A mid-sized electronics plant loads moulded cases into a test machine by hand, and the operators spend most of a shift walking between machine and store. It needs a loading workcell: one six-axis arm that serves four wheeled racks parked around it. One person must change a rack without tools, and nobody may be able to draw a rack out while the arm is working.

A case is 130 mm wide, 55 mm thick and 114 mm high, and weighs 0.9 kg. It stands upright, and the arm must be able to lift it from every place in every rack. Other tools will follow, so the arm ends in a standard tool flange. The hall is dry, and the cell works two shifts a day. The control cabinet stands outside the cell's floor area.

The maker builds special machines to order. It has no budget for dies or injection moulds, and its fitters set up each cell on site with hand tools and a hoist.

| Target | Value |
|---|---|
| Cells a year | 40 |
| Payload at the tool flange | 16 kg |
| Reach, from the arm's upright axis to the wrist centre | 1,620 mm |
| Tool flange | ISO 9409-1-50-7-M6 |
| Places in each rack | at least 75 |
| Floor area, with all that slides or stands out | at most 4.5 x 2.6 m |
| Mass without workpieces | at most 950 kg |
| Supply | 400 V three-phase, 4 kW |
| Duty | two shifts a day |
| Selling price, with cabinet | at most 95,000 euros |

---

## Seventy-five places within one arm's reach

A case of 130 x 55 mm needs room for a finger on both flat faces, so I give it a pocket of 145 x 65 mm. Five lanes fill a rack 910 mm wide, which one person should still be able to steer.

On a single tier, 75 places take fifteen rows. The first row stands 693 mm out from the arm's axis, so the last would stand at least 14 x 65 = 910 mm behind it, at 1,603. Even in the rack's middle lane, 596 mm to the side, that is 1,710 mm from the axis. A track under the arm would reach it, but adds an axis that the price cannot carry. Two tiers do it: ten rows below and seven above make 50 + 35 = 85 places.

The pedestal is 830 mm high, which puts the shoulder at 1,279. The wrist works at about 947 mm over the lower tier and 1,657 over the upper, so the shoulder lies near the middle of the two.

## The far corner

The fingertips are 372 mm from the wrist centre. With the tool upright over the farthest upper place, the wrist would be 1,518 mm from the shoulder, and link and forearm together give 810 + 660 = 1,470. A longer arm costs torque on the main axes. Instead the tool leans 30 degrees along the case's flat faces. The wrist then comes to 1,417 mm, and 1,440 after a lift of 90.

## Getting under the upper tray

The upper tray covers 35 of the lower places, and the edge of five more. The forearm comes down at a slant from above that tier, so a fixed tray would stop it. The upper tray is therefore a drawer on two acetal strips. The arm empties it, pushes it back 440 mm with its open fingers, and then serves the lower tier. A motor for each drawer would add four drives and their cables. The push is estimated at 85 N, including two 20 N magnetic catches; 85 N x 0.37 m = 31 N m at A5, which is rated for 44.

## What each axis must hold

I take the arm stretched level with 16 kg at the flange. The estimated masses are 29 kg for the link, 21 for the elbow and 9 for forearm and wrist.

| Axis | Drive | Needed | Rated |
|---|---|---|---|
| A1 | 2.8 kW, spur pair and cycloidal reducer, 124:1 | no weight to hold | 980 N m |
| A2 | the same | 245 payload + 414 arm = 659 N m | 1,000 |
| A3 | 1.2 kW, the same layout, 111:1 | 118 + 60 = 178 N m | 410 |
| A4 | 0.4 kW, spur pair and strain wave gear, 78:1 | see below | 51 |
| A5 | 0.4 kW, belt and strain wave gear, 80:1 | see below | 44 |
| A6 | 0.4 kW, belt, mitre pair and strain wave gear, 50:1 | see below | 21 |

A1 turns about 100 kg m2, and its rotor and gears add some 30 through the ratio, so 980 N m brings it to 200 deg/s in 0.46 s. At the wrist the ratings limit where a full load may sit: 44 N m / 157 N = 280 mm from the A5 axis, which is 188 ahead of the flange (a little less, for the hand's own weight), and 21 / 157 = 134 mm beside the A6 axis. The 188 holds on the A6 axis only: A6 can turn a sideways offset away from A5, so a load 134 mm to the side may sit just 154 ahead of the flange. A4 then bears at most 157 N x 0.28 m = 44 N m of its 51.

A1 and A2 share motor, gears and reducer, which leaves two kinds of large drive to buy and stock instead of three. Each reducer's own angular-contact or crossed roller bearing carries its joint; at A5 a ball bearing in the fork's other cheek shares the load. The three large reducers are hollow and have their motors beside the axis, which leaves A1 and A3 open for cables.

## Castings that forty a year can pay for

Dies are out, and welded housings would take long to fit up and still need the same seats machined. Sand casting needs only patterns and core boxes. Base and column are ductile iron, since their mass lies close to A1. Link, elbow housing, forearm and tilt housing are A356, heat-treated to T6, because A2 has to lift them. The link is a hollow box. At its narrowest section, taken as a rectangular box, A2's peak torque gives 2,450 N m x 55 mm / 6.2 x 10^6 mm4 = 22 MPa. At the clamps' tapped holes, 31 mm off the middle, it is 12 MPa, or about 37 with a notch factor of 3; sand-cast A356-T6 bears about 60 in fatigue.

The pedestal is welded from 80 and 60 mm square tube. Its top plate carries the machined seat for the arm, and welding would warp that. So the plate stays loose, is shimmed level on four plates in the frame's corners, and is screwed on from below.

## Racks that come back to the same place

Racks and docks are sawn, slotted aluminium profile joined with screws. Welded steel frames would need large welding jigs, while these go together with hand tools. White wedges lead a rack between two roller tracks, which leave 0.3 mm on each side. A spring drops a 14 mm bolt into a hardened strike plate and holds the rack to 0.15 mm each way in depth. The coil only lifts the bolt, so the rack stays locked when power fails. Coded switches on the dock posts confirm that the rack is there.

A bolt lifted at the wrong moment would free a rack under a moving arm. So the controller must lift one only while the arm stands clear of the racks with its torque off. It must keep the torque off whenever the coded switches and the bolts' own switches do not show all four racks home and bolted. This safety program isn't in the model yet. A pull of 500 N on a locked rack acts 33 mm below the bolt's guide, and bends the bolt to 500 N x 33 mm / 269 mm3 = 61 MPa, where even mild steel yields at 235.

Milled nests keep at least 8.5 mm between two cases. A steel finger of 4.76 mm with a 1 mm rubber pad goes in. The upper drawer has about 1 mm of side play each way, so a camera on the gripper finds the case.

## Wires past six turning joints

The harness rises through A1, follows the link in a conduit and passes through A3; at these two axes it twists. A4 turns 350 degrees each way, and wires twisted that far in a short hollow shaft would soon break. At A4 and A5 they are tied to a printed drum and lie round it in a coil that opens and closes. At A6 a slip ring carries the tool's supply and Ethernet.

The covers of the connector box, the elbow hatch and the junction box lie on 3 mm sponge gaskets. Spacer sleeves of 2 mm round the screws set the squeeze.

## Order of assembly, and service

The fitters weld and paint the pedestal, then shim and screw on its top. On the bench the reducers and motors go into the column, then come base, link, elbow and the arm's harness, the wrist with its own harness, the tool, and last the board and covers. On site the pedestal is anchored and the docks are bolted up. The dock posts are anchored before the guide beams go on, because each beam covers two of the four anchors. Then the arm is mounted, and the racks roll in and are set.

The grease plugs of A1 to A3 and of the wrist are reached from outside; the A4 gear case has none, and is greased when it is built. The A1 stop pads come out under a cover at the rear. Gauge notches at every joint let a fitter zero the arm again after a motor change.

## Check against the brief

| Target | Verdict |
|---|---|
| Payload 16 kg | to be tested: the rated torques hold it at rest, with the load's centre inside the wrist limits above, but the moment on the wrist gears' bearings in hard braking is unproved |
| Reach 1,620 mm | met: 150 + 810 + 660 = 1,620 |
| Tool flange | met: seven M6 and a pin on a 50 mm circle |
| 75 places a rack | met: 85 |
| Every place served | to be tested: in the lower tier the arm passes the rack by an estimated 35 mm |
| Floor area | open until the fence is laid out: 3.97 x 2.30 m without it, with all four drawers back |
| Mass 950 kg | open until the fence is laid out: an estimated 825 kg without it, which leaves it 125 |
| 400 V, 4 kW | voltage met; power to be tested, as the motor plates add up to 8.0 kW and the cycle must keep below half of that |
| One person, no tools, locked | lock open: bolts, switches and wiring are drawn, but the safety program that lifts a bolt only while the arm stands clear of the racks with its torque off, and keeps the torque off until the rack is back and bolted, has to be written and validated before release; the push on a full rack is to be tested |
| Two shifts | to be tested, once the life of gears, bearings, belts and harnesses has been worked out from the cycle |
| 95,000 euros | not costed, which has to be done before release; sand castings, profile racks, shared drives and undriven drawers serve it |
| 40 a year | served by patterns and cut plate, with no dies |

Some weak spots remain. The A2 buffers sit close to the axis and stop a slow overrun, not a crash at full torque. Larger stops farther out must hold the loaded arm at full speed and peak torque; their size has to be worked out, and they may cost A2 some travel. The harnesses at A3 and A4 are wearing parts if the full ranges are used. A drawer stands 435 mm behind its rack when it is back, and the guarding must leave that room. A fence with interlocked gates must keep people away from arm and drawers, and close up to the test machine, which the arm loads through an opening. Its line has to be worked out within the 4.5 x 2.6 m, and with it the safe limits that let the arm out only through that opening. The model below still lacks this fence, the larger A2 stops and the safety program, and no cell may be released before all three are in. The sawn profile ends have to be deburred by hand.

design.py (build123d, millimetres) builds the pieces and their assembly, and ends with product, the parts list, where each made piece names the folder of its shop programs. Its other words: bodies: what moves as one, the first standing still; joins: how the copies of a body hold; joints: a tree, each at 0 in the pose drawn; stops: copies that meet at the end of a range; couples: gears, screws, belts and cables; followers: pushed along until they touch; order: each copy with the way it comes from, and how far; show: about six seconds of the product at work; stands: false if it is held, hung or bolted down; mounted: what a wall, door or bench holds; pushed: stays until it is moved on; yearly: how many are made in a year; spec: the ratings, loads, sizes and flows of such a product; drives: what moves each axis; tools: tool points with their payload; harnesses: wires and cables with their ends, holds and runs, cut to length; tolerances: datums, sizes and fits that matter, by piece. Part 1 of 5:

FILE: design.py
"""Loading workcell: a six-axis arm of 1620 mm reach on a welded pedestal, between four wheeled two-tier racks in floor docks."""

import math
from bisect import bisect
from collections import defaultdict, namedtuple
from functools import cache
from itertools import accumulate
from types import SimpleNamespace as Sizes

from build123d import *


# ---------------------------------------------------------------- Sizes: axes
# On every link x points forward, y to the motors' (far) side and z up.
A2_OUT, A2_UP = 150, 450
LINK_LENGTH = 810
A4_UP, FOREARM_LENGTH = 20, 660
FLANGE_OUT = 92
PAYLOAD = 16  # kg
POSE = {"A1": -5, "A2": -52, "A3": 98, "A4": 10, "A5": -38, "A6": 8}
# The ranges are the bare arm's. The controller keeps the tool off arm and cell: the camera would meet the forearm at A5 = -126.
TRAVEL = {"A1": (-185, 185), "A2": (-185, 65), "A3": (-138, 175), "A4": (-350, 350), "A5": (-130, 130), "A6": (-350, 350)}

# ---------------------------------------------------------------- Sizes: fits and threads
STOCK = 3  # on the cut faces of castings
DRAFT = 1.5
LEAD_IN = 0.5
EDGE_BREAK, PLATE_CHAMFER = 0.3, 1  # on milled faces, and on the pedestal's plasma-cut plates
PILOT_PLAY, LARGE_PILOT_PLAY, HUB_PLAY, KEY_PLAY = 0.04, 0.12, 0.03, 0.1
SHRINK, PRESS, SLIP, RUBBER_OVERSIZE = 0.04, 0.03, 0.02, 1.02
PITCH = {3: 0.5, 4: 0.7, 5: 0.8, 6: 1, 8: 1.25, 10: 1.5, 12: 1.75, 16: 2}
TAP_DRILL = {3: 2.5, 4: 3.3, 5: 4.2, 6: 5, 8: 6.8, 10: 8.5, 12: 10.2, 16: 14}
FINE_PITCH = {8: 0.5, 16: 1.5}
CLEAR = {3: 3.4, 4: 4.5, 5: 5.5, 6: 6.6, 8: 9, 10: 11, 12: 14, 16: 18}
HEAD = {3: 5.5, 4: 7, 5: 8.5, 6: 10, 8: 13, 10: 16, 16: 24}  # ISO 4762
HEX_KEY = {3: 2.5, 4: 3, 5: 4, 6: 5, 8: 6, 10: 8, 16: 14}
DOWEL_D, DOWEL_LENGTH, CLOCKING_HOLE = 6, 12, 6.3  # beside a pilot, a dowel only clocks
SET_SCREWS = {3: 4, 5: 6}
NUT_FLATS, NUT_HEIGHT = 7, 3.2  # ISO 4032 M4
KEY_HEIGHTS = {3: (1.2, 1.4), 4: (1.5, 1.8), 5: (2, 2.3), 6: (2.5, 2.8), 8: (3, 3.3), 10: (3, 3.3)}  # DIN 6885, by width: the key over its shaft, and the hub's keyway
WASHERS = {4: (9, 0.8), 5: (10, 1), 8: (16, 1.6), 10: (20, 2)}  # ISO 7089, 300 HV, captive on the screws of the reducers' outputs
WRIST_DOWEL, WRIST_DOWEL_PRESS = (4, 8), 0.02  # m6; tight in the driven piece and a slip fit in the gear's output, it keeps the two from slipping
WRIST_DOWEL_HOLE = WRIST_DOWEL[1] / 2 + 1.5  # deep, on both sides, so that the faces seat before the dowel does
GASKET, GASKET_GAP = 3, 2
SPACERS = {4: (4.3, 7), 5: (5.3, 8)}  # bore and outside: a sleeve round each cover screw takes its preload, and sets the gasket's squeeze
# Mastering: at A2 = -90, A3 = 90 and the others at 0, a gauge key drops into a notch on each side of the joint
ZERO_NOTCH, ZERO_NOTCH_DEPTH = (10, 6), 3

# ---------------------------------------------------------------- Sizes: drives
# Servo motors built for the arm, with standard flanges: z = 0 is the flange's face, the shaft points to -z. Shafts, pilots and sockets
LARGE_MOTOR = Sizes(square=126, length=235, flange=12, corner=24, pilot=110, spigot=6, pcd=145, m=8, screw=25, shaft=19, key=6, collar=20, reach=62, plugs=(125, 19, 19))
ELBOW_MOTOR = Sizes(square=100, length=142, flange=10, corner=19, pilot=95, spigot=5, pcd=115, m=6, screw=20, shaft=16, key=5, collar=8, reach=34, plugs=(108, 16, 15))
WRIST_MOTOR = Sizes(square=60, length=86, flange=5, corner=12, pilot=50, spigot=3, pcd=70, m=4, screw=12, shaft=11, key=4, collar=8, reach=29, plugs=(74, 0, 10))  # bearing 13, winding 38, brake 19, resolver 16
MOTOR_CORD, MOTOR_GLAND = 1.5, (2, 1.2)  # an O-ring round the pilot, squeezed by a fifth

# Hollow cycloidal joints, their reducers built to the arm's sizes: heights count from the carrier's face toward the motor
MAIN_JOINT = Sizes(motor=LARGE_MOTOR, motor_at=130, ratio=36.75, carrier=160, length=62, out_pcd=124, out_m=10, out_count=12, out_wall=22, out_screw=40,
                   case=190, flange=240, under=30, seat=52, pcd=216, m=10, screw=40, module=2, teeth=71, pinion=21, gear=(68, 84), hub=70, key=10,
                   room=154, roof=88, floor=65.5, sleeve=56, head=78, way=50, seal=(72, 8), lead=(2, 6))
ELBOW_JOINT = Sizes(motor=ELBOW_MOTOR, motor_at=90, ratio=32.5, carrier=110, length=52, out_pcd=84, out_m=8, out_count=10, out_wall=16, out_screw=30,
                    case=134, flange=170, under=28, seat=44, pcd=156, m=6, screw=30, module=1.5, teeth=82, pinion=24, gear=(58, 70), hub=52, key=8,
                    room=130, roof=73, floor=53.5, sleeve=40, head=60, way=35, seal=(52, 7), lead=(1.5, 5))
CASE_HOLES = 12  # the one beside the pinion takes the dowel
CARRIER_SPIGOT, CASE_SETBACK, CORD = 5, 8, 2.5

# Hollow strain wave gears: z = 0 is the flange's input side, the output's face is at z = length
A4_GEAR = Sizes(ratio=50, flange=110, thick=8, pilot=70, body=92, length=40, pcd=101, m=5, count=6, out=64, out_pcd=40, out_m=5, shaft=30, collar=6, reach=18, key=5, sleeve=22, way=18, tail=52, lead=(1.2, 4))
A5_GEAR = Sizes(ratio=80, flange=88, thick=6, pilot=56, body=70, length=29, pcd=79, m=4, count=8, out=58, out_pcd=43, out_m=4, shaft=20, collar=4, reach=15, key=4, sleeve=12, way=9, tail=19)
A6_GEAR = Sizes(ratio=50, flange=76, thick=6, pilot=52, body=60, length=26, pcd=68, m=3, count=8, out=50, out_pcd=41, out_m=4, shaft=15, collar=25, reach=36, key=3, sleeve=10, tail=0)
WAVE_SPIGOT, WAVE_OUT_SCREWS = 3, 8
A4_MODULE, A4_TEETH, A4_PINION = 1, 56, 36
A4_OFFSET = A4_MODULE * (A4_TEETH + A4_PINION) / 2
BACKLASH = 0.06  # of the module, on each wheel
SLEEVE_SEAT, SLEEVE_SHOULDER = 8, 1
PULLEY_TEETH, PULLEY_D, PULLEY_WIDTH, BELT_WIDTH = 24, 37, 11, 9  # HTD 5M
BELT_TAKE_UP, MOTOR_WALL = 2, 7  # each way
MITRE_MODULE, MITRE_TEETH, MITRE_HUB, MITRE_FRONT, MITRE_BACK = 1.5, 24, 24, 13, 25  # from the wrist centre
MITRE_SPIRAL, MITRE_SHIM = 35, (10.1, 13.5, 0.3)  # the shim is picked for 0.1 of backlash
SHAFT_BEARING, FORK_BEARING = (10, 22, 6), (45, 58, 7)  # 6900 and 6809; the 6809 is tight on both rings (M7 in the cheek), so it has C3 play

# ---------------------------------------------------------------- Sizes: links
FOOT_WIDTH, FOOT_LENGTH, FOOT_HEIGHT, FOOT_BOLTS = 307, 333, 22, 250
BASE_D, BASE_HEIGHT, BASE_WALL = 304, 246, 12
A1_FACE = 218  # the carrier's seat in the base
PORT_BACK, PORT_WIDTH, PORT_HEIGHT, PORT_MIDDLE = 186, 200, 205, 102  # the connector box
PORT_WINDOW, PORT_PLATE = (156, 136), (188, 164, 4.76)
BOARD_SIZE, BOARD_HOLES, BOARD_UP, STANDOFF = (140, 66, 1.6), (130, 56), 31, 10
DISC_D, DISC_BOTTOM, DISC_RIM, DISC_TOP, RIM_NOTCH = 304, 250, 300, 322, (24, 26)
A1_MOTOR_ANGLE, A2_MOTOR_ANGLE = 187.5, 222
DRUM_D, A2_FACE, A3_FACE = 252, 80, 70  # the carriers' faces lie so far to the near side
GLAND_AT, GLAND_FACE = (14, 341), 76
LINK_PARTING, HUB_D, HUB_RECESS = 108, (208, 160), (156, 112)
# Rows: x, two edges across, two heights toward the near side, fullness, parting
LINK_ROWS = [(x, -half, half, low, high, 4.5, LINK_PARTING) for x, half, low, high in
             [(-94, 94, 88, 146), (20, 93, 88, 154), (150, 73, 87, 171), (400, 63, 85, 172), (660, 55, 81, 160), (790, 69, 80, 142), (880, 70, 80, 138)]]
# The core follows the skin. The wall is 12 all round at mid-length and thickens toward the hubs, so that it freezes toward their risers
LINK_ROOM = [(x, -half, half, low, high, 4.5, LINK_PARTING + 8) for x, half, low, high in
             [(112, 63, 101, 146), (165, 58, 100, 152), (240, 56, 99, 159), (400, 51, 97, 160), (560, 45, 95, 155), (660, 42, 94, 145), (722, 46, 96, 134)]]
LINK_CORE_HOLES, LINK_CORE_HOLE = (200, 410, 620), (70, 40)
CLAMPS_AT, CLAMP_FACE, CLAMP_HEIGHT, CLAMP_WIDTH, CLAMP_SCREWS = (135, 660), 174, 25, 30, 62
CONDUIT_D, GUIDE_TUBE, WEAR_RING, WEAR_RINGS = 28.5, (42, 2), (41, 45, 6), 7
HUB_COVER_AT, HUB_COVER_D = 132, 172
BUFFERS = {"A2": Sizes(d=50, height=40, m=12, stud=16), "A3": Sizes(d=40, height=18, m=10, stud=10)}  # they meet a few degrees past the ranges
A2_REAR_STOP, A2_FRONT_STOP, A2_FRONT_LEAN, A3_BUFFER_RADIUS = (62, -104, 315), (95, -112, 281), 60, 116  # the link's flanks land squarely on the two A2 buffers
# A1 turns more than once round: a pin under the column drags a block along a slot in the base, up to a pad at either end, 2 degrees past the range.
# A pad is 96 cm3 of polyurethane, 95 Shore A: 6 J/cm3 from the loaded arm at full speed, 23 MPa at peak torque
A1_STOP_RADIUS, A1_STOP_PIN, A1_STOP_PIN_OUT, A1_STOP_SWING = 132, (14, 40), 12, 22
A1_STOP_BLOCK, A1_BLOCK_CORNER, A1_NOSE, A1_NOSE_LEAN = (33.4, 56, 38), 3, (18.4, 10), 30
A1_SLOT_RADIUS, A1_SLOT_WIDTH, A1_SLOT_FLOOR, A1_SLOT_ANGLE, A1_PAD = 122, 36, 209, 84, (30, 27)
STOP_COVER_WIDTH, STOP_COVER_SEAT, STOP_COVER_FOOT = 124, 204, (167, 8)  # over the connector box; block and pads are drawn out under it after a crash
A1_SEAL_WAYS = [((13, 2), 19), ((-12, -2), 16)]  # the harness's two branches leave the column
BARREL_D, NECK_END, GEAR_CASE_LENGTH = 190, 256, 36
A3_PAD_WALL = 6  # between the pinion's room and the cast back of the motor's pad
NECK_ROWS = [(-27, -45, 45, -84, 12, 5, 0), (30, -45, 52, -86, 14, 5, 0), (85, -43, 72, -86, 22, 5, 0), (140, -41, 80, -86, 57, 5, 0), (200, -40, 80, -86, 60, 5, 0), (266, -40, 80, -86, 60, 5, 0)]
NECK_ROOM = [(-20, -35, 35, -77, -15, 4, -42), (40, -35, 44, -78, -15, 4, -42), (85, -34, 62, -78, -14, 4, -42), (138, -33, 72, -79, 46, (5, 3.5), -42), (234, -33, 73, -79, 51, (5, 3.5), -42)]  # rounder on the hatch's side
GEAR_CASE, GEAR_CASE_SCREWS = (146, 120, 32), [(-43, -45), (-43, 45), (58, -46), (58, 46)]
GEAR_CASE_DOWELS = [(10, -50), (10, 50)]  # the first locates, the second clocks
HATCH, HATCH_AT, HATCH_FACE = (180, 86), (134, 12), 98  # on the far side, over the A4 motor's plugs
BOX_SIZE, BOX_AT, BOX_WALL, BOX_CORNER, LID_SHEET, COVER_SHEET = (190, 140, 75), (97, 10, 96), 5, 22, 3.04, 1.9
BOX_WAYS, BOX_SCREWS = [((0, 18), 32), ((57, 16), 24)], [(x, y) for x in (-17, 78) for y in (-25, 35)]
FOREARM_ROWS = [(-364, -52, 52, -52, 52, 2, 0), (-325, -54, 54, -55, 54, 2.2, 0), (-275, -57, 57, -66, 66, 3.2, 0), (-235, -57, 57, -72, 68, (3.3, 3.6), 0),
                (-140, -53, 53, -79, 68, (3.4, 4.2), 0), (-40, -51, 51, -87, 68, (3.4, 4.8), 0), (51, -51, 51, -87, 68, (3.4, 4.8), 0)]
FOREARM_ROOM = [(-313, -36, 36, -32, 29, 2.5, 0), (-270, -48, 48, -39, 29, 4, 0), (-200, -48, 48, -39, 29, 4, 0), (-104, -44, 44, -39, 29, 4, 0)]
SKIRT_LENGTH, COVER_START, COVER_WALL = 25, -292, 3
FORK_GAP, THROAT, FAR_CHEEK, NEAR_CHEEK = 81, -96, 56, 48
A5_MOTOR_AT, A6_MOTOR_AT = (-140, 42), (-245, -32)  # x and y of their flanges, for belts of 400 and 610
FAR_COVER_SCREWS = [(x, z) for x in (-178, -70) for z in (-34, 34)]
NEAR_COVER_SCREWS = [(x, z) for x in (-209, -55) for z in (-31, 31)]
CAP_D, CAP_FACE, CAP_HEIGHT = 58, 69, 16
TILT_D, TILT_NEAR, NOSE_D, NOSE_END = 72, 37, 76, 50
TRUNNION_D, TRUNNION_INNER = 55, MITRE_BACK + MITRE_SHIM[2]
# A tube leads the tool's wires through the wrist's gear room to a socket under the flange's face. A sealed 6800 bearing centres its end on A6
WIRE_TUBE, WIRE_TUBE_BEND, WIRE_TUBE_END, FLANGE_BEARING = (6, 0.5), 15, 68, (10, 19, 5)
HOLDER_AT, HOLDER_LENGTH, TOOL_SOCKET = 62.5, 19, Sizes(thread=8, tail=6, head=9.8, out=4, bore=6, depth=6)
FLANGE_D, FLANGE_BORE, FLANGE_PCD, FLANGE_M = 63, 31.5, 50, 6  # ISO 9409-1-50-7-M6

# ---------------------------------------------------------------- Sizes: tool, from the wrist centre
ADAPTER, ADAPTER_END = (88, 96, 10), 140
ADAPTER_NECK, ADAPTER_NECK_LENGTH = (72, 72, 27), 30  # it enters the fork at the ends of A5's range
GRIPPER_TOP, GRIPPER_END, GRIPPER_SCREWS = 58, 252, [(y, z) for y in (-36, 36) for z in (-16, 16)]
JAW_UP, JAW_OUT, JAW_STROKE, JAW_LENGTH, JAW_PINION = 40, 42, 12, 26, 10
FINGER, FINGER_TIP, PAD = (120, 30, 4.76), (2.5, 15), (26, 26, 1)  # the bevelled tips stand 47 ahead of the lenses, and go into the 8.5 between two nests
GRIP_DEPTH = 32
SLIP_RING, SLIP_RING_FLANGE, SLIP_RING_PCD, ADAPTER_FLOOR = (22, 29), (38, 2.5), 30, 11
BRACKET_SHEET, BRACKET_WIDTH, BRACKET_START, BRACKET_WEB, CAMERA_UP = 3.04, 56, 150, 232, 162
CAMERA, CAMERA_AT = (100, 90, 46), 260

# ---------------------------------------------------------------- Sizes: pedestal
PEDESTAL_HEIGHT, PLATE = 830, 19.05
FLOOR_PLATE, TOP_PLATE = (700, 780), (480, 600)
LEG, LEG_WALL, LEG_PITCH = 80, 5, (390, 510)
BRACE, BRACE_WALL, BRACE_UP = 60, 4, 245
GUSSET = (70, 100, 20)
# The top plate is never welded: it is machined loose, shimmed level on four plates in the frame's corners, and screwed on from below
FOOT_SEAT, FOOT_SEAT_DEPTH, FOOT_PIN, FOOT_PIN_LAND = (350, 316), 1, (8, 24), 1.4
CORNER_PLATE, CORNER_CLIP, CORNER_SCREWS, CORNER_SHIM = (90, PLATE), 25, [(22, 66), (32, 32), (66, 22)], 0.91
ANCHORS = [(x, y) for x in (-312, -104, 104, 312) for y in (-355, 355)]

# ---------------------------------------------------------------- Sizes: racks and docks; x points away from the arm
GRID, SLOT, SLOT_DEPTH, SLOT_LIP = 30, 8.4, 9, 2.2  # slotted profile
POST = 2 * GRID
SLOT_PLATE = (24, 15.6, 2.6)  # it spreads a screw's pull over the slot's lips
RACK_AT, RACK_DEPTH, RACK_WIDTH = (658, 596), 860, 850  # between the posts' centres
CASTOR_HEIGHT, WHEEL_D, CASTOR_TRAIL = 120, 80, 22
TIER_UP = (510, 1220)  # middles of the side rails
PROP_AT = 552
# The upper tray is a drawer. It covers most of the lower one, so the arm pushes it back once it is empty, and draws it forward again before the rack leaves
TRAY_TRAVEL, TRAY_GAP, TRAY_OVER_RAIL = 440, 2, 3  # the gap at each side, and over the rear cross rail
GLIDE_FLANGE, GLIDE_TONGUE, GLIDE_PLAY = (24, 1), (8, 4.5), 0.4
GLIDE_KEEPER_AT, GLIDE_END_ROOM = 6.5, 0.5  # the strip is shut in between the rack post and a screw in the top rail's slot
CATCH, CATCH_AT, TRAY_STOP = (60, 24, 28), 795, (54, 28)
TRAYS = [Sizes(name="Lower", start=-10, end=835, strips=10, gap=0, end_bar="Tray end", screws=(130, 720)),
         Sizes(name="Upper", start=237, end=885, strips=7, gap=TRAY_GAP, end_bar="Upper tray end", screws=())]
TRAY_WIDTH, END_BAR, END_LEDGE, END_LIP = 730, (12, 20), 10, 3
STRIP_SHEET, STRIP_PITCH, STRIP_HEIGHT, NOTCH = 1.9, 65, 56, (34, 30)
LANE, LONG_STRIP, EDGE_STRIP, BEARER = 145, (-20, 20), (-19, 11), 5  # the flat strips' edges, from the line between two lanes, and their thickness
LONG_STRIPS = [LANE * (k - 1.5) for k in range(4)]
NEST_LENGTH, NEST_DEPTH, NEST_RIB, NEST_CORNER = 56.5, 2.5, 8, 5  # milled into the strips for the workpieces' ends
WEAR_BAND, WEAR_BAND_EDGE = (RACK_DEPTH - POST - 20, 20, 0.3), 0.14
HANDLE_UP, HANDLE_LENGTH = 975, 300
WORKPIECE = (55, 130, 100, 14)
DOCK_AT, DOCK_HEIGHT, DOCK_PLAY, DOCK_BEAM_UP, TIE_AT = 526, 440, 3, 245, 510
FOOT_PLATE, POST_FOOT, RAIL_FOOT = 9.53, (150, 140), (110, 106)
POST_CHEEK, RAIL_CHEEK = (40, 88), (50, 55)
GUIDE_START, GUIDE_LENGTH, GUIDE_UP, GUIDE_LEG_AT = 450, 930, 130, 1305
STRUT_FROM, STRUT_ANGLE, STRUT_LENGTH = (465, 985), 15, 450
# The lock bolt's cone draws a rack in from 3 short of its buffers, and its shank holds it to 0.15 each way in a hardened plate
BOLT_D, BOLT_OUT, BOLT_CONE, BOLT_PLAY, BOLT_STROKE, BOLT_HOLE = 14, 45, (8, 9), 0.3, 20, 19
TRACK, TRACK_AT, ROLLERS, ROLLER_PLAY = (600, 28), 1005, 8, 0.3  # the rollers are set to this play, on a gauge
WEDGE, WEDGE_FLARE, WEDGE_OUT = (100, 30), (14, 60), 1.5  # it stands so far out of its guide beam's side
END_CAP, END_CAP_PIN = 3, (7, 12)
SETTING = 2  # each way, in the slots of roller tracks, latch plates and strike plates

# ---------------------------------------------------------------- Sizes: what holds the wiring
HARNESS_CLAMPS = {"Base": (17, 104), "Column": (11, 27), "Elbow": (13, 37), "Motor": (8, 20), "Forearm": (7, 9), "Cheek": (4, 6), "Fork": (4, 19)}  # bore, and its height over the stud's seat
GROMMETS = {"Link": (CONDUIT_D, 44), "Box": (9, 24), "Tool": (4, 14)}  # bore and hole
MOTOR_GLAND_THREAD, MOTOR_GLAND_BORE = 16, 8
# At A4 and A5 the wires are tied to a drum that turns with the axis, and lie round it in a coil that opens and closes: they bend, and are not twisted.
A4_DRUM = Sizes(d=30, wall=2.5, stem=28, length=48, at=90, way=8, past=3, coil=27, turns=2.8, pitch=9)  # at: behind the neck's face, past the motor
A4_WEB = Sizes(thick=5, edge=52, gap=3)  # two cast webs across the neck keep the coil on its drum, and are open toward the hatch
A5_DRUM = Sizes(d=26, floor=(72, 1.5), height=10, seat=3, way=4.4, past=2, turns=1.4)


# ---------------------------------------------------------------- Lofted bodies
def section(x, y0, y1, z0, z1, n, mid, slope, side):
    """The outline across X at x: y0 to y1 wide at height mid, z0 to z1 high. n: 2 an ellipse, 3 full, 6 nearly square; (above, below) if they differ. Both halves lean in from mid by slope, the draft."""
    y, half, edges = (y0 + y1) / 2, (y1 - y0) / 2, []
    for high, power in zip((z1 - mid, z0 - mid), n if isinstance(n, tuple) else (n, n)):
        if abs(high) < 1e-6:
            edges.append(Edge.make_line((x, y1, mid), (x, y0, mid)))
            continue
        lean = min(slope * abs(high), 0.6 * half)
        turns = [k * math.pi / 400 for k in range(401)]
        rise = [abs(math.sin(t)) ** (2 / power) if 0 < k < 400 else 0 for k, t in enumerate(turns)]
        fine = [Vector(x, y + (half - lean * r) * math.copysign(abs(math.cos(t)) ** (2 / power), math.cos(t)), mid + high * r) for t, r in zip(turns, rise)]
        run = [0, *accumulate((b - a).length for a, b in zip(fine, fine[1:]))]
        spots = [(bisect(run, s := run[-1] * k / 12) - 1, s) for k in range(1, 12)]
        points = [fine[0], *(fine[i] + (fine[i + 1] - fine[i]) * ((s - run[i]) / (run[i + 1] - run[i])) for i, s in spots), fine[-1]]
        ways = [Vector(0, -lean, way * high).normalized() * (run[-1] / 12) for way in (1, -1)]
        edges.append(Edge.make_spline(points, ways, parameters=list(range(13)), scale=False))
    return Wire([edges[side < 0], Edge.make_line((x, y0, mid), (x, y1, mid))] if side else edges)


def rounded(s, depth, how):
    """Rows that close the end s over depth: a "dome", a barrel about "y" or "z" (which narrows at its tip, for draft), or "flat" with an edge of that radius."""
    x, y0, y1, z0, z1, n, mid = s
    y, out = (y0 + y1) / 2, []
    for f in (0.12, 0.2, 0.3, 0.4, 0.5, 0.6, 0.7, 0.8, 0.87, 0.93, 0.97, 0.99, 1):
        fy, fz = {"dome": (f, f), "y": (1, f), "z": (f, 1 - (1 - f) ** 4 * 1.3), "flat": (1, 1)}[how]
        edge = abs(depth) * (1 - f) * (how == "flat")
        out.append((x + depth * (1 - math.sqrt(1 - f * f)), y + (y0 - y) * fy + edge, y + (y1 - y) * fy - edge, mid + (z0 - mid) * fz + edge, mid + (z1 - mid) * fz - edge, n, mid))
    return out


def even(rows):
    """Rows at even steps, on curves that pass through the given ones and never overshoot them: a loft through uneven sections bulges."""
    flat = [(*r[:5], *(r[5] if isinstance(r[5], tuple) else (r[5], r[5])), r[6]) for r in rows]
    steps = [math.hypot(b[0] - a[0], max(abs(v - u) for u, v in zip(a[1:5], b[1:5]))) for a, b in zip(flat, flat[1:])]
    rates = [[(v - u) / h for u, v in zip(a, b)] for a, b, h in zip(flat, flat[1:], steps)]
    slopes = [rates[0], *([2 * p * q / (p + q) if p * q > 0 else 0 for p, q in zip(a, b)] for a, b in zip(rates, rates[1:])), rates[-1]]
    out, count = [], min(max(round(sum(steps) / 15), 20), 40)
    for i in range(count):
        s, k = i * sum(steps) / (count - 1), 0
        while k < len(steps) - 1 and s > steps[k]:
            s, k = s - steps[k], k + 1
        t, h = s / steps[k], steps[k]
        r = [(1 + 2 * t) * (1 - t) ** 2 * a + t * (1 - t) ** 2 * h * p + t * t * (3 - 2 * t) * b + t * t * (t - 1) * h * q for a, b, p, q in zip(flat[k], flat[k + 1], slopes[k], slopes[k + 1])]
        out.append((*r[:5], (r[5], r[6]), r[7]))
    return out


def laid(rows, wall, start, end, past):
    rows = [(*r[:5], r[5] if len(r) > 5 else 2.5, r[6] if len(r) > 6 else (r[3] + r[4]) / 2) for r in rows]
    if wall:
        slope = lambda k, i: (rows[min(k + 1, len(rows) - 1)][i] - rows[max(k - 1, 0)][i]) / (rows[min(k + 1, len(rows) - 1)][0] - rows[max(k - 1, 0)][0])
        rows = [(r[0], *(r[i] + wall * math.hypot(1, slope(k, i)) * (1 if i % 2 else -1) for i in range(1, 5)), *r[5:]) for k, r in enumerate(rows)]
    for way, how in ((1, start), (-1, end)):
        first, rest = (rows[0], rows[1:]) if way > 0 else (rows[-1], rows[-2::-1])
        first = (first[0] + way * (wall if how else -past * bool(wall)), *first[1:])
        rows = ((rounded(first, way * max(how[0] - wall, 1), how[1]) if how else [first]) + rest)[::way]
    return even(rows)


def body(rows, wall=0.0, start=None, end=None, side=0, past=1.0, draft=1.5, at=Plane.XY):
    """A smooth solid along X through rows (x, y0, y1, z0, z1, n, mid); n and mid may be left off; mid = z0 (a flat bottom) is for solid bodies with square or dome ends only.
    start, end: (depth, "dome", "y", "z" or "flat") closes that end inside the first or last x, round or with an edge radius, and the next row lies further in than depth; None cuts it square and leaves it open.
    With wall: the room inside, which runs past an open end. side: 1 or -1 gives only what lies above or below mid; a room then reaches 1 past it, so that a half shell is the one less the other. at: where X, Y and Z lie."""
    rows = [(*r[:6], r[6] - side * bool(wall)) for r in laid(rows, wall, start, end, past)]
    near = [(rows[max(k - 1, 0)], rows[min(k + 1, len(rows) - 1)]) for k in range(len(rows))]
    steep = [min(math.hypot(1, max(abs(b[1] - a[1]), abs(b[2] - a[2])) / (b[0] - a[0])), 4) for a, b in near]
    return Solid.make_loft([at * section(*r, math.tan(math.radians(draft)) * s, side) for r, s in zip(rows, steep)])


# ---------------------------------------------------------------- Sketches and features
X, Y, Z = Vector(1, 0, 0), Vector(0, 1, 0), Vector(0, 0, 1)
SIDE = Plane.XZ  # the side view of a link; heights count toward its near side
REMOVE = Mode.SUBTRACT


def facing(out, *at):
    """The plane through a point that looks along out."""
    return Plane(Vector(*at), x_dir=Y if abs(out.X) > 0.99 else X - out * out.X, z_dir=out)


def flipped(plane):
    return Plane(plane.origin, plane.x_dir, -plane.z_dir)


def shifted(plane, x=0, y=0, z=0):
    return Plane(plane.from_local_coords((x, y, z)), plane.x_dir, plane.z_dir)


def clocked(plane, angle):
    return Plane(plane.location * Rot(0, 0, angle))


def polar(radius, angle):
    return radius * math.cos(math.radians(angle)), radius * math.sin(math.radians(angle))


def ring(pcd, count, start=0.5):
    return [polar(pcd / 2, 360 * (k + start) / count) for k in range(count)]


def corners(width, height):
    return [(a * width / 2, b * height / 2) for a, b in ((1, 1), (-1, 1), (-1, -1), (1, -1))]


def outline(points, plane=Plane.XY):
    with BuildSketch(plane) as sketch:
        Polygon(*points, align=None)
    return sketch.sketch


def oblong(width, height, radius=0, plane=Plane.XY):
    with BuildSketch(plane) as sketch:
        if width == height == 2 * radius:
            Circle(radius)
        elif radius:
            RectangleRounded(width, height, radius)
        else:
            Rectangle(width, height)
    return sketch.sketch


def slab(width, height, z0, z1, radius=0, at=(0, 0), plane=Plane.XY, taper=0, mode=Mode.ADD):
    start = shifted(plane, *at, z0)
    extrude(oblong(width, height, radius, start if z1 > z0 else flipped(start)), abs(z1 - z0), taper=taper, mode=mode)


def boss(d, z0, z1, at=(0, 0), plane=Plane.XY, mode=Mode.ADD):
    slab(d, d, z0, z1, d / 2, at, plane, mode=mode)


def prism(points, z0, z1, plane=Plane.XY, mode=Mode.ADD):
    extrude(outline(points, plane.offset(z0)), z1 - z0, dir=plane.z_dir, mode=mode)


def spin(points, plane=Plane.XY, mode=Mode.ADD):
    """Revolves a half section, given as (diameter, height), about the plane's normal."""
    half = Plane(plane.origin, plane.x_dir, -plane.y_dir)
    revolve(outline([(d / 2, z) for d, z in points], half), Axis(plane.origin, plane.z_dir), mode=mode)


def stepped(steps, way, lead=None):
    """The contour of steps (diameter, from, to), with a lead-in at each end; way is 1 on a shaft and -1 in a bore. lead: (depth, length) of a longer one at the top."""
    points = [(d, z) for d, z0, z1 in steps for z in (z0, z1)]
    (d0, z0), (d1, z1), edge = points[0], points[-1], 0.3
    depth, length = lead or (edge, edge)
    return [(d0 - 2 * way * edge, z0), (d0, z0 + edge), *points[1:-1], (d1, z1 - length), (d1 - 2 * way * depth, z1)]


def turned(outside, inside=None, lead=None):
    bore = stepped(inside, -1) if inside else [(0, outside[0][1]), (0, outside[-1][2])]
    spin(stepped(outside, 1, lead) + bore[::-1])


def drafted_end(x, way):
    """Trims a casting's end at x, leaning in from the parting on both sides."""
    lean = way * 200 * math.tan(math.radians(DRAFT))
    prism([(x - lean, -200), (x + way * 50, -200), (x + way * 50, 200), (x - lean, 200), (x, 0)], -200, 200, mode=REMOVE)


# A machined feature. Its plane lies at the mouth and looks out of the metal. Kinds: drill, tap, fine (a fine thread), ream, spot (a flat-bottomed
# drill), pocket (milled: round, or width x height with corners of diameter d), bore (finished), seat (a bore with a lead-in),
# back (a face cut from behind, through a hole) and arc (a slot d wide on the radius width, to the angle height each way).
Cut = namedtuple("Cut", "kind plane d depth width height", defaults=(0, 0))


def holes(kind, plane, d, depth, points=((0, 0),)):
    return [Cut(kind, shifted(plane, *p), d, depth) for p in points]


def pocket(plane, width, height, depth, radius=10, at=(0, 0)):
    return [Cut("pocket", shifted(plane, *at), 2 * radius, depth, width, height)]


def faced(plane, width, height=0, above=2 * STOCK, at=(0, 0)):
    """All that stands over a plane, within a circle or an oblong, is milled off."""
    return pocket(plane.offset(above), width, height, above, at=at) if height else holes("pocket", plane.offset(above), width, above, [at])


def tap_drill_depth(m, depth):
    return depth + 2 * PITCH[m]


@cache
def cutter(kind, d, depth, width, height):
    with BuildPart() as room:
        if kind == "arc":
            with BuildSketch():
                with BuildLine(mode=Mode.PRIVATE) as middle:
                    CenterArc((0, 0), width, -height, 2 * height)
                SlotArc(middle.line.edge(), d)
            extrude(amount=depth, dir=-Z)
        elif width:
            slab(width, height, -depth, 0, d / 2)
        elif kind in ("tap", "fine"):
            core, end = (TAP_DRILL[d], tap_drill_depth(d, depth)) if kind == "tap" else (d - FINE_PITCH[d], depth + 2 * FINE_PITCH[d])
            spin([(0, 0), (d, 0), (d, -depth), (core, -depth), (core, -end), (0, -end - 0.3 * core)])
        elif kind == "seat":
            spin([(0, 0), (d + 2 * LEAD_IN, 0), (d, -LEAD_IN), (d, -depth), (0, -depth)])
        else:
            spin([(0, 0), (d, 0), (d, -depth), (0, -depth - 0.3 * d * (kind in ("drill", "ream")))])
    return room.part.solid()


def machine(cuts):
    """Takes the features off the piece that is being built."""
    if cuts:
        add([cutter(cut.kind, *cut[2:]).moved(cut.plane.location) for cut in cuts], mode=REMOVE)


def stud_seat(plane):
    return holes("spot", plane.offset(5), 14, 5) + holes("tap", plane, 6, 9)


def clocking_hole(plane, points, kind="drill"):
    return holes(kind, plane, CLOCKING_HOLE, DOWEL_LENGTH / 2 + 1, points)


def zero_notch(plane, radius, angle, depth=ZERO_NOTCH_DEPTH):
    """A mastering notch in a rim; its floor lies at the radius."""
    return pocket(clocked(plane, angle), *ZERO_NOTCH, depth, 2.1, (radius + ZERO_NOTCH[0] / 2, 0))


def key_top(shaft, key):
    return shaft / 2 + KEY_HEIGHTS[key][1]


def keyed(shaft, key, z0, z1):
    """A parallel key, DIN 6885, standing in its shaft."""
    slab(key, key - KEY_PLAY, z0, z1, at=((shaft - key) / 2 + KEY_HEIGHTS[key][0], 0))


def keyway(shaft, key, z0, z1):
    slab(key_top(shaft, key), key, z0, z1, at=(key_top(shaft, key) / 2, 0), mode=REMOVE)


def half_tooth(module, teeth, radius):
    """Half the angle that a 20 degree involute tooth spans at a radius."""
    pressure, base = math.radians(20), module * teeth / 2 * math.cos(math.radians(20))
    roll = math.acos(min(base / radius, 1))
    return math.degrees((math.pi / 2 - BACKLASH) / teeth + math.tan(pressure) - pressure - math.tan(roll) + roll)


def tooth_gaps(module, teeth, plane):
    """The gaps of a spur gear with a tooth on +x."""
    pitch = module * teeth / 2
    root, tip = pitch - 1.25 * module, pitch + 1.1 * module
    low = max(pitch * math.cos(math.radians(20)), root + 0.3 * module)
    flank = [polar(r, 180 / teeth - half_tooth(module, teeth, r)) for r in (low, (low + tip) / 2 - 0.2 * module, tip)]
    foot = polar(root, 0.8 * (180 / teeth - half_tooth(module, teeth, root)))
    other = [(x, -y) for x, y in flank]
    with BuildSketch() as gap:
        with BuildLine():
            ThreePointArc(*flank)
            Line(flank[-1], other[-1])
            ThreePointArc(*other[::-1])
            Polyline(other[0], (foot[0], -foot[1]), foot, flank[0])
        make_face()
    with BuildSketch(plane) as gaps:
        with PolarLocations(0, teeth, 180 / teeth):
            add(gap.sketch)
    return gaps.sketch


# A bent piece: its flat floor (x0, x1, y0, y1) lies on z = 0. A flange is (the way it leaves the floor, its width, its legs),
# and a leg is (1 up or -1 down, the straight length after the bend). The inside radius is 1.5 thicknesses.
Folded = namedtuple("Folded", "thickness floor flanges cuts")


def bend_radius(thickness):
    return 1.5 * thickness


def legs_of(sheet, way, legs):
    """For each leg of a flange: the planes of its underside before and after the bend, x running outward, and the bend's axis."""
    x0, x1, y0, y1 = sheet.floor
    middle = Vector((x0 + x1) / 2 + way.X * (x1 - x0) / 2, (y0 + y1) / 2 + way.Y * (y1 - y0) / 2)
    before, radius = Plane(middle, way, Z), bend_radius(sheet.thickness)
    for turn, length in legs:
        arm = radius + sheet.thickness if turn > 0 else -radius
        centre = before.origin + before.z_dir * arm
        after = Plane(centre + before.x_dir * abs(arm), before.z_dir * turn, before.x_dir * -turn)
        yield before, after, Axis(centre, before.y_dir * -turn), turn, length
        before = shifted(after, length)


def folded(sheet):
    thickness, (x0, x1, y0, y1) = sheet.thickness, sheet.floor
    with BuildPart() as piece:
        slab(x1 - x0, y1 - y0, 0, thickness, at=((x0 + x1) / 2, (y0 + y1) / 2))
        for way, width, legs in sheet.flanges:
            for before, after, axis, _, length in legs_of(sheet, way, legs):
                revolve(oblong(width, thickness, plane=Plane(before.origin + before.z_dir * thickness / 2, before.y_dir, before.x_dir)), axis, 90)
                slab(length, width, 0, thickness, at=(length / 2, 0), plane=after)
        machine(sheet.cuts)
    return piece.part


# A flat piece on z = 0: the corners of its outline, their radius, and its holes from the top.
Flat = namedtuple("Flat", "thickness points radius cuts", defaults=(0, ()))


def pierced(thickness, d, points):
    return holes("drill", Plane.XY.offset(thickness), d, thickness, points)


def gasket(cover, window, radius, hole, screws):
    """A sponge frame with its cover's outline"""
    return Flat(GASKET, cover.points, cover.radius, pierced(GASKET, hole, screws) + pocket(Plane.XY.offset(GASKET), *window, GASKET, radius))


def flat(sheet, chamfered=()):
    """chamfered: the heights at which the outline's edge is taken off."""
    with BuildPart() as piece:
        with BuildSketch() as blank:
            Polygon(*sheet.points, align=None)
            if sheet.radius:
                fillet(blank.vertices(), sheet.radius)
        extrude(amount=sheet.thickness, dir=Z)
        for z in chamfered:
            chamfer(piece.edges().filter_by_position(Axis.Z, z - 0.01, z + 0.01), PLATE_CHAMFER)
        machine(sheet.cuts)
    return piece.part


# ---------------------------------------------------------------- Standard parts
@cache
def make_screw(m, length, low=False):
    """ISO 4762, or DIN 7984 with its low head."""
    height, key = (0.7 * m, HEX_KEY[m - 1]) if low else (m, HEX_KEY[m])
    with BuildPart() as screw:
        spin([(0, -length), (m - 0.8, -length), (m, 0.4 - length), (m, 0), (HEAD[m], 0), (HEAD[m], height), (0, height)])
        prism(ring(key / math.cos(math.pi / 6), 6), height - 0.55 * m, height, mode=REMOVE)
    return screw.part


def make_washer_screw(m, length, low=False):
    with BuildPart() as screw:
        add(make_screw(m, length, low))
        boss(WASHERS[m][0], -WASHERS[m][1], 0)
    return screw.part


def make_set_screw(m, length):
    """ISO 4026."""
    with BuildPart() as screw:
        turned([(m, -length, 0)])
        prism(ring(0.58 * m, 6), -0.4 * length, 0, mode=REMOVE)
    return screw.part


def make_ring(bore, outside, width):
    with BuildPart() as washer:
        spin([(bore, 0), (outside, 0), (outside, width), (bore, width)])
    return washer.part


def make_motor_nut():
    with BuildPart() as nut:
        prism(ring(NUT_FLATS / math.cos(math.pi / 6), 6, 0), 0, NUT_HEIGHT)
        boss(WRIST_MOTOR.m, 0, NUT_HEIGHT, mode=REMOVE)
    return nut.part


def make_buffer(size):
    with BuildPart() as buffer:
        spin([(0, -size.stud), (size.m, -size.stud), (size.m, 0), (size.d, 0), (size.d, size.height - 2), (size.d - 4, size.height), (0, size.height)])
    return buffer.part


@cache
def make_dowel(d=DOWEL_D, length=DOWEL_LENGTH):
    with BuildPart() as dowel:
        turned([(d, 0, length)])
    return dowel.part


def make_flatted_pin():
    """The second pin of a pair. Four flats make its upper half a diamond, whose two lands only clock: along x it has 0.09 of room each way"""
    (d, length), land = FOOT_PIN, FOOT_PIN_LAND / 2
    with BuildPart() as pin:
        turned([(d, 0, length)])
        for s in (1, -1):
            prism([(s * x, y) for x, y in ((land, d / 2), (0.375 * d, 0), (land, -d / 2), (d, -d / 2), (d, d / 2))], length / 2, length, mode=REMOVE)
    return pin.part


@cache
def make_bearing_ring(size, outer):
    bore, outside, width = size
    race = bore + 0.32 * (outside - bore)
    with BuildPart() as bearing:
        turned([(outside if outer else race, 0, width)], [(race + 0.2 if outer else bore, 0, width)])
    return bearing.part


@cache
def make_shaft_seal(bore, outside, width):
    """DIN 3760, its lip toward z = 0."""
    with BuildPart() as seal:
        spin([(bore, 1), (bore + 3, 1), (bore + 4, width - 2), (outside - 3, width - 2), (outside - 3, 0), (outside, 0), (outside, width), (bore + 1.5, width), (bore, 2.5)])
    return seal.part


@cache
def make_o_ring(bore, cord=CORD):
    with BuildPart() as seal:
        Torus((bore + cord) / 2, cord / 2)
    return seal.part


def make_harness_clamp(bore, height):
    """A hinged, cushioned ring on a hexagon spacer with an M6 stud; the wires run along x."""
    with BuildPart() as clamp:
        boss(6, -7, 0)
        prism(ring(11.5, 6), 0, height - bore / 2 - 1)
        eye = facing(X, 0, 0, height)
        boss(bore + 7, -6, 6, plane=eye)
        boss(bore, -6, 6, plane=eye, mode=REMOVE)
    return clamp.part


def make_grommet(bore, hole, wire_ways=()):
    with BuildPart() as grommet:
        spin([(bore, -7), (hole - 1, -7), (RUBBER_OVERSIZE * hole, -6), (RUBBER_OVERSIZE * hole, 0), (hole + 3, 0), (hole + 3, 1.5), (bore, 1.5)])
        machine(holes("spot", Plane.XY.offset(1.5), 2.4, 8.5, wire_ways))
    return grommet.part

def make_cable_gland():
    """M16 x 1.5, IP68."""
    with BuildPart() as gland:
        spin([(0, -8), (MOTOR_GLAND_THREAD, -8), (MOTOR_GLAND_THREAD, 0), (15.2, 0), (15.2, 5.5), (21.2, 5.5), (21.2, 19), (15.2, 25), (0, 25)])
        prism(ring(19 / math.cos(math.pi / 6), 6, 0), 0, 3.5)
        boss(MOTOR_GLAND_BORE, -8, 25, mode=REMOVE)
    return gland.part


# ---------------------------------------------------------------- Motors
def motor_sockets(motor):
    """The mouths of the power and the resolver socket."""
    height, stand, apart = motor.plugs
    return [facing(-Z if stand else X, motor.square / 2 + stand, y, height) for y in (apart, -apart)]


def octagon(width, corner):
    half = width / 2
    return [p for a, b in corners(2, 2) for p in [(a * half, b * (half - corner)), (a * (half - corner), b * half)][::int(a * b)]]


def rotor_section(motor, gap):
    journal, drum = motor.shaft + 6 + gap, 0.5 * motor.square + gap
    return [(journal, 15 - gap), (drum, 15 - gap), (drum, 0.55 * motor.length + gap), (journal, 0.55 * motor.length + gap), (journal, motor.length - 16 + gap), (0, motor.length - 16 + gap)]


def make_motor(motor):
    size, length, (height, stand, apart) = motor.square, motor.length, motor.plugs
    with BuildPart() as case:
        slab(size, size, 0, motor.flange, 0.1 * size)
        turned([(motor.pilot - PILOT_PLAY, -motor.spigot, 1)])
        prism(octagon(size, motor.corner), motor.flange, length - (20 if stand else 0))
        if stand:
            # resolver cap, and the terminal housing with its two sockets
            loft([outline(octagon(size - less, motor.corner), Plane.XY.offset(z)) for less, z in ((3, length - 20), (14, length - 7))])
            spin([(0, length - 8), (0.66 * size, length - 8), (0.62 * size, length), (0.34 * size, length), (0.32 * size, length - 3), (0, length - 3)])
            edge, crest = size / 2 - 1, size / 2 + 2 * stand - 4
            prism([(edge, height + 6), (crest, height + 6), (crest, (height + length) / 2 - 2), (edge, length - (26 if length > 200 else 10))], -apart - 15, apart + 15, SIDE)
            for socket in motor_sockets(motor):
                boss(stand + 4, -7, 0, plane=socket)
        spin([(0, -motor.spigot), (motor.shaft + 7, -motor.spigot), *rotor_section(motor, 1)], mode=REMOVE)
        machine(pierced(motor.flange, CLEAR[motor.m], ring(motor.pcd, 4)) + holes("spot", Plane.XY.offset(length), HEAD[motor.m] + 4, length - motor.flange, ring(motor.pcd, 4)))
    return case.part


def make_rotor(motor):
    with BuildPart() as rotor:
        spin([(0, -motor.reach), (motor.shaft - 1, -motor.reach), (motor.shaft, 0.5 - motor.reach), (motor.shaft, -motor.collar), (motor.shaft + 6, -motor.collar), *rotor_section(motor, 0)])
        keyed(motor.shaft, motor.key, 1 - motor.reach, -1 - motor.collar)
    return rotor.part


def motor_seat(motor, plane, sunk=0):
    return holes("bore" if sunk else "seat", plane.offset(-sunk), motor.pilot, motor.spigot + 1 - sunk) + holes("tap", plane, motor.m, motor.screw - motor.flange + 2, ring(motor.pcd, 4))


# ---------------------------------------------------------------- Spur gears and cable sleeves
Gear = namedtuple("Gear", "module teeth width bore key hub length play", defaults=[SLIP])


def centre_gear(joint):
    width = joint.gear[1] - joint.gear[0]
    return Gear(joint.module, joint.teeth, width, joint.hub, joint.key, 0, width, -SHRINK)


def pinion(joint):
    motor, low = joint.motor, joint.gear[0] - 1
    return Gear(joint.module, joint.pinion, joint.gear[1] + 1 - low, motor.shaft, motor.key, motor.shaft + 13, joint.motor_at - motor.collar - low)


A4_WHEEL = Gear(A4_MODULE, A4_TEETH, 11, A4_GEAR.shaft, A4_GEAR.key, 0, 11)
A4_DRIVER = Gear(A4_MODULE, A4_PINION, 11, WRIST_MOTOR.shaft, WRIST_MOTOR.key, WRIST_MOTOR.shaft + 13, WRIST_MOTOR.reach - WRIST_MOTOR.collar)


def gear_steps(gear):
    """A pinion slides onto its motor's key, and has a hub with a set screw. A centre gear is shrunk onto its key.
    The A4 gear slides onto its key in retaining compound, so that no press loads the wave generator's bearings."""
    outside = [(gear.module * (gear.teeth + 2), 0, gear.width)] + [(gear.hub, gear.width, gear.length)] * bool(gear.hub)
    return outside, [(gear.bore + gear.play, 0, gear.length)]


def pinion_thread(gear):
    return set_screw_hole(gear.hub, gear.bore, (gear.width + gear.length) / 2, 5) if gear.hub else []


@cache
def make_gear(gear):
    with BuildPart() as wheel:
        turned(*gear_steps(gear))
        keyway(gear.bore, gear.key, 0, gear.length)
        extrude(tooth_gaps(gear.module, gear.teeth, Plane.XY), gear.width, dir=Z, mode=REMOVE)
        machine(pinion_thread(gear))
    return wheel.part


def sleeve_steps(unit):
    """A sleeve is bonded into its reducer's output with retaining compound, and keeps the cables off the fast input shaft.
    Where a seal runs on it, it is hardened and ground, and its end has the lead-in of DIN 3760. On the main axes its head closes the carrier's bore."""
    seat, length = (unit.sleeve - 1, unit.length + unit.tail) if hasattr(unit, "tail") else (unit.head, unit.roof + unit.seal[1] + 2)
    return [(seat - SLIP, 0, SLEEVE_SEAT), (unit.sleeve, SLEEVE_SEAT, length)], [(unit.way, 0, length)]


def make_sleeve(unit):
    with BuildPart() as sleeve:
        turned(*sleeve_steps(unit), getattr(unit, "lead", None))
    return sleeve.part


# ---------------------------------------------------------------- Cycloidal reducers
def centre_distance(joint):
    return joint.module * (joint.teeth + joint.pinion) / 2


def case_bolts(joint):
    return ring(joint.pcd, CASE_HOLES, 0)[1:]


def carrier_dowel(joint):
    return [(joint.out_pcd / 2, 0)]


def carrier_threads(joint):
    return holes("tap", flipped(Plane.XY), joint.out_m, joint.out_screw - joint.out_wall + 3, ring(joint.out_pcd, joint.out_count))


def make_reducer_case(joint, zero):
    with BuildPart() as case:
        turned([(joint.case, CASE_SETBACK, joint.under), (joint.flange, joint.under, joint.seat), (joint.case - LARGE_PILOT_PLAY, joint.seat, joint.length)],
               [(joint.carrier + 0.2, CASE_SETBACK, joint.under - 0.05), (joint.carrier + 12.2, joint.under - 0.05, joint.seat + 0.05), (joint.carrier + 0.2, joint.seat + 0.05, joint.length)])
        spin([(joint.case + d, joint.seat + z) for d, z in ((2, 0), (2, -2), (9, -2), (9, 0))], mode=REMOVE)  # O-ring groove
        machine(holes("spot", Plane.XY.offset(joint.seat), CLEAR[joint.m], joint.seat - joint.under, case_bolts(joint)))
        machine(holes("spot", Plane.XY.offset(joint.seat), DOWEL_D, DOWEL_LENGTH / 2, [(joint.pcd / 2, 0)]))
        machine(zero_notch(Plane.XY.offset(CASE_SETBACK + ZERO_NOTCH_DEPTH), joint.case / 2 - 4, zero))
    return case.part


def make_reducer_carrier(joint):
    """Its bore lays the back of the input shaft open, so that a tube anvil takes the force while the centre gear is pressed on."""
    with BuildPart() as carrier:
        turned([(joint.carrier - LARGE_PILOT_PLAY, 0, joint.under), (joint.carrier + 12, joint.under, joint.seat), (joint.carrier, joint.seat, joint.length)],
               [(joint.head, 0, SLEEVE_SEAT), (joint.head - 2 * SLEEVE_SHOULDER, SLEEVE_SEAT, joint.under - 0.05), (joint.hub + 16.2, joint.under - 0.05, joint.under + 8.05), (joint.hub + 8.1, joint.under + 8.05, joint.length)])
        machine(carrier_threads(joint) + holes("spot", flipped(Plane.XY), DOWEL_D, DOWEL_LENGTH / 2, carrier_dowel(joint)))
    return carrier.part


def make_reducer_input(joint):
    with BuildPart() as shaft:
        turned([(joint.hub + 16, joint.under, joint.under + 8), (joint.hub + 8, joint.under + 8, joint.gear[0]), (joint.hub, *joint.gear)])
        keyed(joint.hub, joint.key, joint.gear[0] + 1, joint.gear[1] - 1)
        boss(joint.sleeve + 2, joint.under, joint.gear[1], mode=REMOVE)
    return shaft.part


def motor_plane(joint, stack, sockets):
    return Plane(stack.from_local_coords((centre_distance(joint), 0, joint.motor_at)), sockets, stack.z_dir)


def gear_room(joint, stack, way=9):
    """The reducer's seat, the gear room and the seal's seat; from the other side the motor's seat and the pinion's room, whose floor clears the shaft's end by 2.5."""
    mouth, motor = flipped(stack.offset(joint.seat)), motor_plane(joint, stack, X)
    return [*holes("seat", mouth, joint.case, joint.length - joint.seat + 2),
            *holes("pocket", flipped(stack.offset(joint.length + 2)), joint.room, joint.roof - joint.length - 2),
            *holes("seat", flipped(stack.offset(joint.roof)), *joint.seal),
            *holes("pocket", flipped(stack.offset(joint.roof + joint.seal[1])), joint.sleeve + 4, way),
            *holes("tap", mouth, joint.m, joint.screw - joint.seat + joint.under + 3, case_bolts(joint)),
            *clocking_hole(mouth, [(joint.pcd / 2, 0)], "spot"),
            *holes("pocket", motor, joint.motor.pilot + 2 * MOTOR_GLAND[0], MOTOR_GLAND[1]), *motor_seat(joint.motor, motor, MOTOR_GLAND[1]),
            *holes("pocket", motor.offset(-joint.motor.spigot - 1), joint.module * (joint.pinion + 2) + 4, joint.motor_at - joint.motor.spigot - 1 - joint.floor)]


def carrier_seat(joint, stack, spot, kind="spot"):
    """Pilot, dowel and bolt ring for a carrier; the heads' faces are sunk from so far behind them."""
    bolts = ring(joint.out_pcd, joint.out_count)
    return [*holes("seat", stack.offset(CARRIER_SPIGOT), joint.carrier, CARRIER_SPIGOT),
            *holes("drill", stack, CLEAR[joint.out_m], joint.out_wall + spot, bolts),
            *clocking_hole(stack, carrier_dowel(joint)),
            *holes(kind, flipped(stack.offset(-joint.out_wall - spot)), WASHERS[joint.out_m][0] + 2, spot, bolts if spot else [])]


def grease_ports(joint, stack, d, angles):
    """The mouths of the fill and the drain hole, on a rim of diameter d."""
    ways = [stack.x_dir * polar(1, a)[0] + stack.y_dir * polar(1, a)[1] for a in angles]
    return [Plane(stack.origin + stack.z_dir * (joint.roof - 12) + way * d / 2, stack.z_dir, way) for way in ways]


def grease_holes(joint, ports, d):
    return [cut for port in ports for cut in holes("tap", port.offset(1), 10, 14) + holes("drill", port.offset(1), 6, (d - joint.room) / 2 + 4)]


# ---------------------------------------------------------------- Strain wave gears
def wave_threads(unit):
    return holes("tap", Plane.XY.offset(unit.length), unit.out_m, 10, ring(unit.out_pcd, WAVE_OUT_SCREWS))


def wave_dowel(unit):
    return [(0, unit.out_pcd / 2)]


def wave_dowel_hole(unit, face):
    """In the face that lies on the gear's output; the dowel is pressed in here."""
    return holes("ream", face, WRIST_DOWEL[0] - WRIST_DOWEL_PRESS, WRIST_DOWEL_HOLE, [(x, -y) for x, y in wave_dowel(unit)])


def make_wave_case(unit):
    with BuildPart() as case:
        turned([(unit.pilot - PILOT_PLAY, -WAVE_SPIGOT + 0.5, 0), (unit.flange, 0, unit.thick), (unit.body - PILOT_PLAY, unit.thick, unit.length - 4)],
               [(unit.shaft + 4.2, -WAVE_SPIGOT + 0.5, 2), (unit.out + 0.2, 2, unit.length - 4)])
        machine(pierced(unit.thick, CLEAR[unit.m], ring(unit.pcd, unit.count)) + zero_notch(Plane.XY.offset(unit.thick), unit.flange / 2 - 4, 0))
    return case.part


def make_wave_output(unit):
    seat = unit.length - SLEEVE_SEAT
    way = [(unit.sleeve + 1, 11.5, seat), (unit.sleeve - 1, seat, unit.length)] if unit.tail else [(unit.sleeve + 1, 11.5, unit.length - 1), (unit.sleeve + 7, unit.length - 1, unit.length)]
    with BuildPart() as output:
        turned([(unit.out - PILOT_PLAY, 2.2, unit.length)], [(unit.out - 6, 2.2, 11.5), *way])
        machine(wave_threads(unit) + holes("spot", Plane.XY.offset(unit.length), WRIST_DOWEL[0] + SLIP, WRIST_DOWEL_HOLE, wave_dowel(unit)))
    return output.part


def make_wave_generator(unit):
    with BuildPart() as generator:
        turned([(unit.shaft, -unit.reach, -unit.collar), (unit.shaft + 4, -unit.collar, 3), (unit.out - 6.4, 3, 11)])
        keyed(unit.shaft, unit.key, 1 - unit.reach, -1 - unit.collar)
        boss(unit.sleeve + 1, -unit.reach, 11, mode=REMOVE)
    return generator.part


# ---------------------------------------------------------------- Belts and mitre gears
def set_screw_hole(outside, bore, z, m=3):
    return holes("tap", facing(Y, 0, outside / 2, z), m, (outside - bore) / 2 + 2)


def pulley_thread(bore):
    return set_screw_hole(PULLEY_D, bore, PULLEY_WIDTH / 2)


def mitre_thread(bore):
    return set_screw_hole(MITRE_HUB, bore, MITRE_BACK - 3)


def make_pulley(bore, key):
    with BuildPart() as pulley:
        turned([(PULLEY_D + 6, 0, 0.8), (PULLEY_D, 0.8, PULLEY_WIDTH - 0.8), (PULLEY_D + 6, PULLEY_WIDTH - 0.8, PULLEY_WIDTH)], [(bore + HUB_PLAY, 0, PULLEY_WIDTH)])
        machine(holes("spot", Plane.XY.offset(PULLEY_WIDTH - 0.8), 3.2, PULLEY_WIDTH - 1.6, ring(PULLEY_D - 1, PULLEY_TEETH)) + pulley_thread(bore))
        keyway(bore, key, 0, PULLEY_WIDTH)
    return pulley.part


def make_belt(centres):
    with BuildPart() as belt:
        with BuildSketch(), Locations((-centres / 2, 0)):
            SlotCenterToCenter(centres, PULLEY_D + 3.5)
            SlotCenterToCenter(centres, PULLEY_D, mode=REMOVE)
        extrude(amount=BELT_WIDTH)
    return belt.part


def make_mitre_gear(bore, key, hand):
    """A stock spiral mitre gear; its cone's apex is the origin."""
    module, pitch, slope = MITRE_MODULE, MITRE_MODULE * MITRE_TEETH / 2, math.sqrt(0.5)
    cone, teeth = pitch / slope, MITRE_TEETH / slope  # of the spur gear on the back cone
    flank = [polar(cone + h * module, 180 / teeth - half_tooth(module, teeth, cone + h * module) + 0.05) for h in (-1.25, -0.6, 0, 0.6, 1.2)]
    gap = [(x - cone, y) for x, y in flank] + [(x - cone, -y) for x, y in flank[::-1]]
    tip, heel = (pitch + module * slope, pitch - module * slope), (pitch - 2 * module * slope, pitch + 2 * module * slope)
    with BuildPart() as one:
        twist = hand * math.degrees(math.tan(math.radians(MITRE_SPIRAL)) / slope)
        loft([outline([(x * k, y * k) for x, y in gap], Plane(Rot(0, 0, twist * math.log(k)) * Plane((pitch * k, 0, pitch * k), (1, 0, -1), (1, 0, 1)).location)) for k in (0.65, 0.75, 0.85, 0.95, 1.05)])
    with BuildPart() as gear:
        spin([(bore + HUB_PLAY, MITRE_FRONT), (2 * tip[0] * MITRE_FRONT / tip[1], MITRE_FRONT), (2 * tip[0], tip[1]), (2 * heel[0], heel[1]), (MITRE_HUB, heel[1]), (MITRE_HUB, MITRE_BACK - 1),
              (bore + 3.5, MITRE_BACK - 1), (bore + 3.5, MITRE_BACK), (bore + HUB_PLAY, MITRE_BACK)])
        with PolarLocations(0, MITRE_TEETH):
            add(one.part, mode=REMOVE)
        keyway(bore, key, 0, MITRE_BACK)
        machine(mitre_thread(bore))
    return gear.part


# The mitre shaft and the trunnion lie on the A5 axis; their heights count from the wrist centre toward the near side.
A6_PULLEY_AT = WRIST_MOTOR.reach - PULLEY_WIDTH - A6_MOTOR_AT[1]
SHAFT_KEY, SHAFT_KEYS_AT = (8, 3, 3), ((MITRE_FRONT + MITRE_BACK) / 2, A6_PULLEY_AT + PULLEY_WIDTH / 2)  # DIN 6885 A 3 x 3 x 8
MITRE_SHAFT = [(SHAFT_BEARING[0] + 0.01, MITRE_FRONT, NEAR_CHEEK), (13, NEAR_CHEEK, A6_PULLEY_AT), (SHAFT_BEARING[0], A6_PULLEY_AT, A6_PULLEY_AT + PULLEY_WIDTH)]
MITRE_SHAFT_CUTS = [cut for z in SHAFT_KEYS_AT for cut in pocket(Plane((SHAFT_BEARING[0] / 2, 0, z), Z, X), *SHAFT_KEY[:2], SHAFT_KEY[2] - KEY_HEIGHTS[SHAFT_KEY[1]][0], 1.4)]
TRUNNION = ([(TRUNNION_D - SLIP, TRUNNION_INNER, TILT_NEAR + 1), (48, TILT_NEAR + 1, NEAR_CHEEK - FORK_BEARING[2]), (FORK_BEARING[0] + 0.01, NEAR_CHEEK - FORK_BEARING[2], NEAR_CHEEK)],
            [(SHAFT_BEARING[1] + HUB_PLAY, TRUNNION_INNER, TRUNNION_INNER + SHAFT_BEARING[2]), (19, TRUNNION_INNER + SHAFT_BEARING[2], NEAR_CHEEK - SHAFT_BEARING[2]),
             (SHAFT_BEARING[1] + HUB_PLAY, NEAR_CHEEK - SHAFT_BEARING[2], NEAR_CHEEK)])
TRUNNION_CUTS = holes("tap", Plane.XY.offset(NEAR_CHEEK), 4, 8, ring(34, 2))  # for a puller, which draws it out with the fork's bearing


def make_mitre_shaft():
    with BuildPart() as shaft:
        turned(MITRE_SHAFT)
        machine(MITRE_SHAFT_CUTS)
    return shaft.part


@cache
def make_shaft_key():
    with BuildPart() as key:
        slab(*SHAFT_KEY[:2], 0, SHAFT_KEY[2], 1.4)
    return key.part


def make_trunnion():
    with BuildPart() as trunnion:
        turned(*TRUNNION)
        machine(TRUNNION_CUTS)
    return trunnion.part


# ---------------------------------------------------------------- Base
A1_OUTPUT = Plane.XY.offset(A1_FACE)
PORT = Plane((-PORT_BACK, 0, PORT_MIDDLE), -Y, -X)
PORT_SCREWS = [(x, y) for x in (-87, 87) for y in (-72, 0, 72)]
FOOT_MIDDLE = ((FOOT_WIDTH - FOOT_LENGTH) / 2, 0)
FOOT_PINS = [(x, y) for x, half in ((138, 96), (-160, 126)) for y in (half, -half)]  # two diagonal pairs of stepped holes, which keep the locating pins from climbing
LOCATING_PINS = FOOT_PINS[1:3]
BASE_STUD = facing(-Z, -88, 0, A1_FACE - MAIN_JOINT.out_wall)
BASE_EARTH, EARTH_BOLT = shifted(BASE_STUD, 4, -44), shifted(PORT, -60, 10 - PORT_MIDDLE)  # the harness's earth, and M8 for a 16 mm2 bond
A1_SLOT = clocked(Plane.XY.offset(A1_SLOT_FLOOR), 180)
A1_BLOCK_AT = A1_SLOT_RADIUS - (A1_SLOT_WIDTH - A1_STOP_BLOCK[0]) / 2 + 0.08
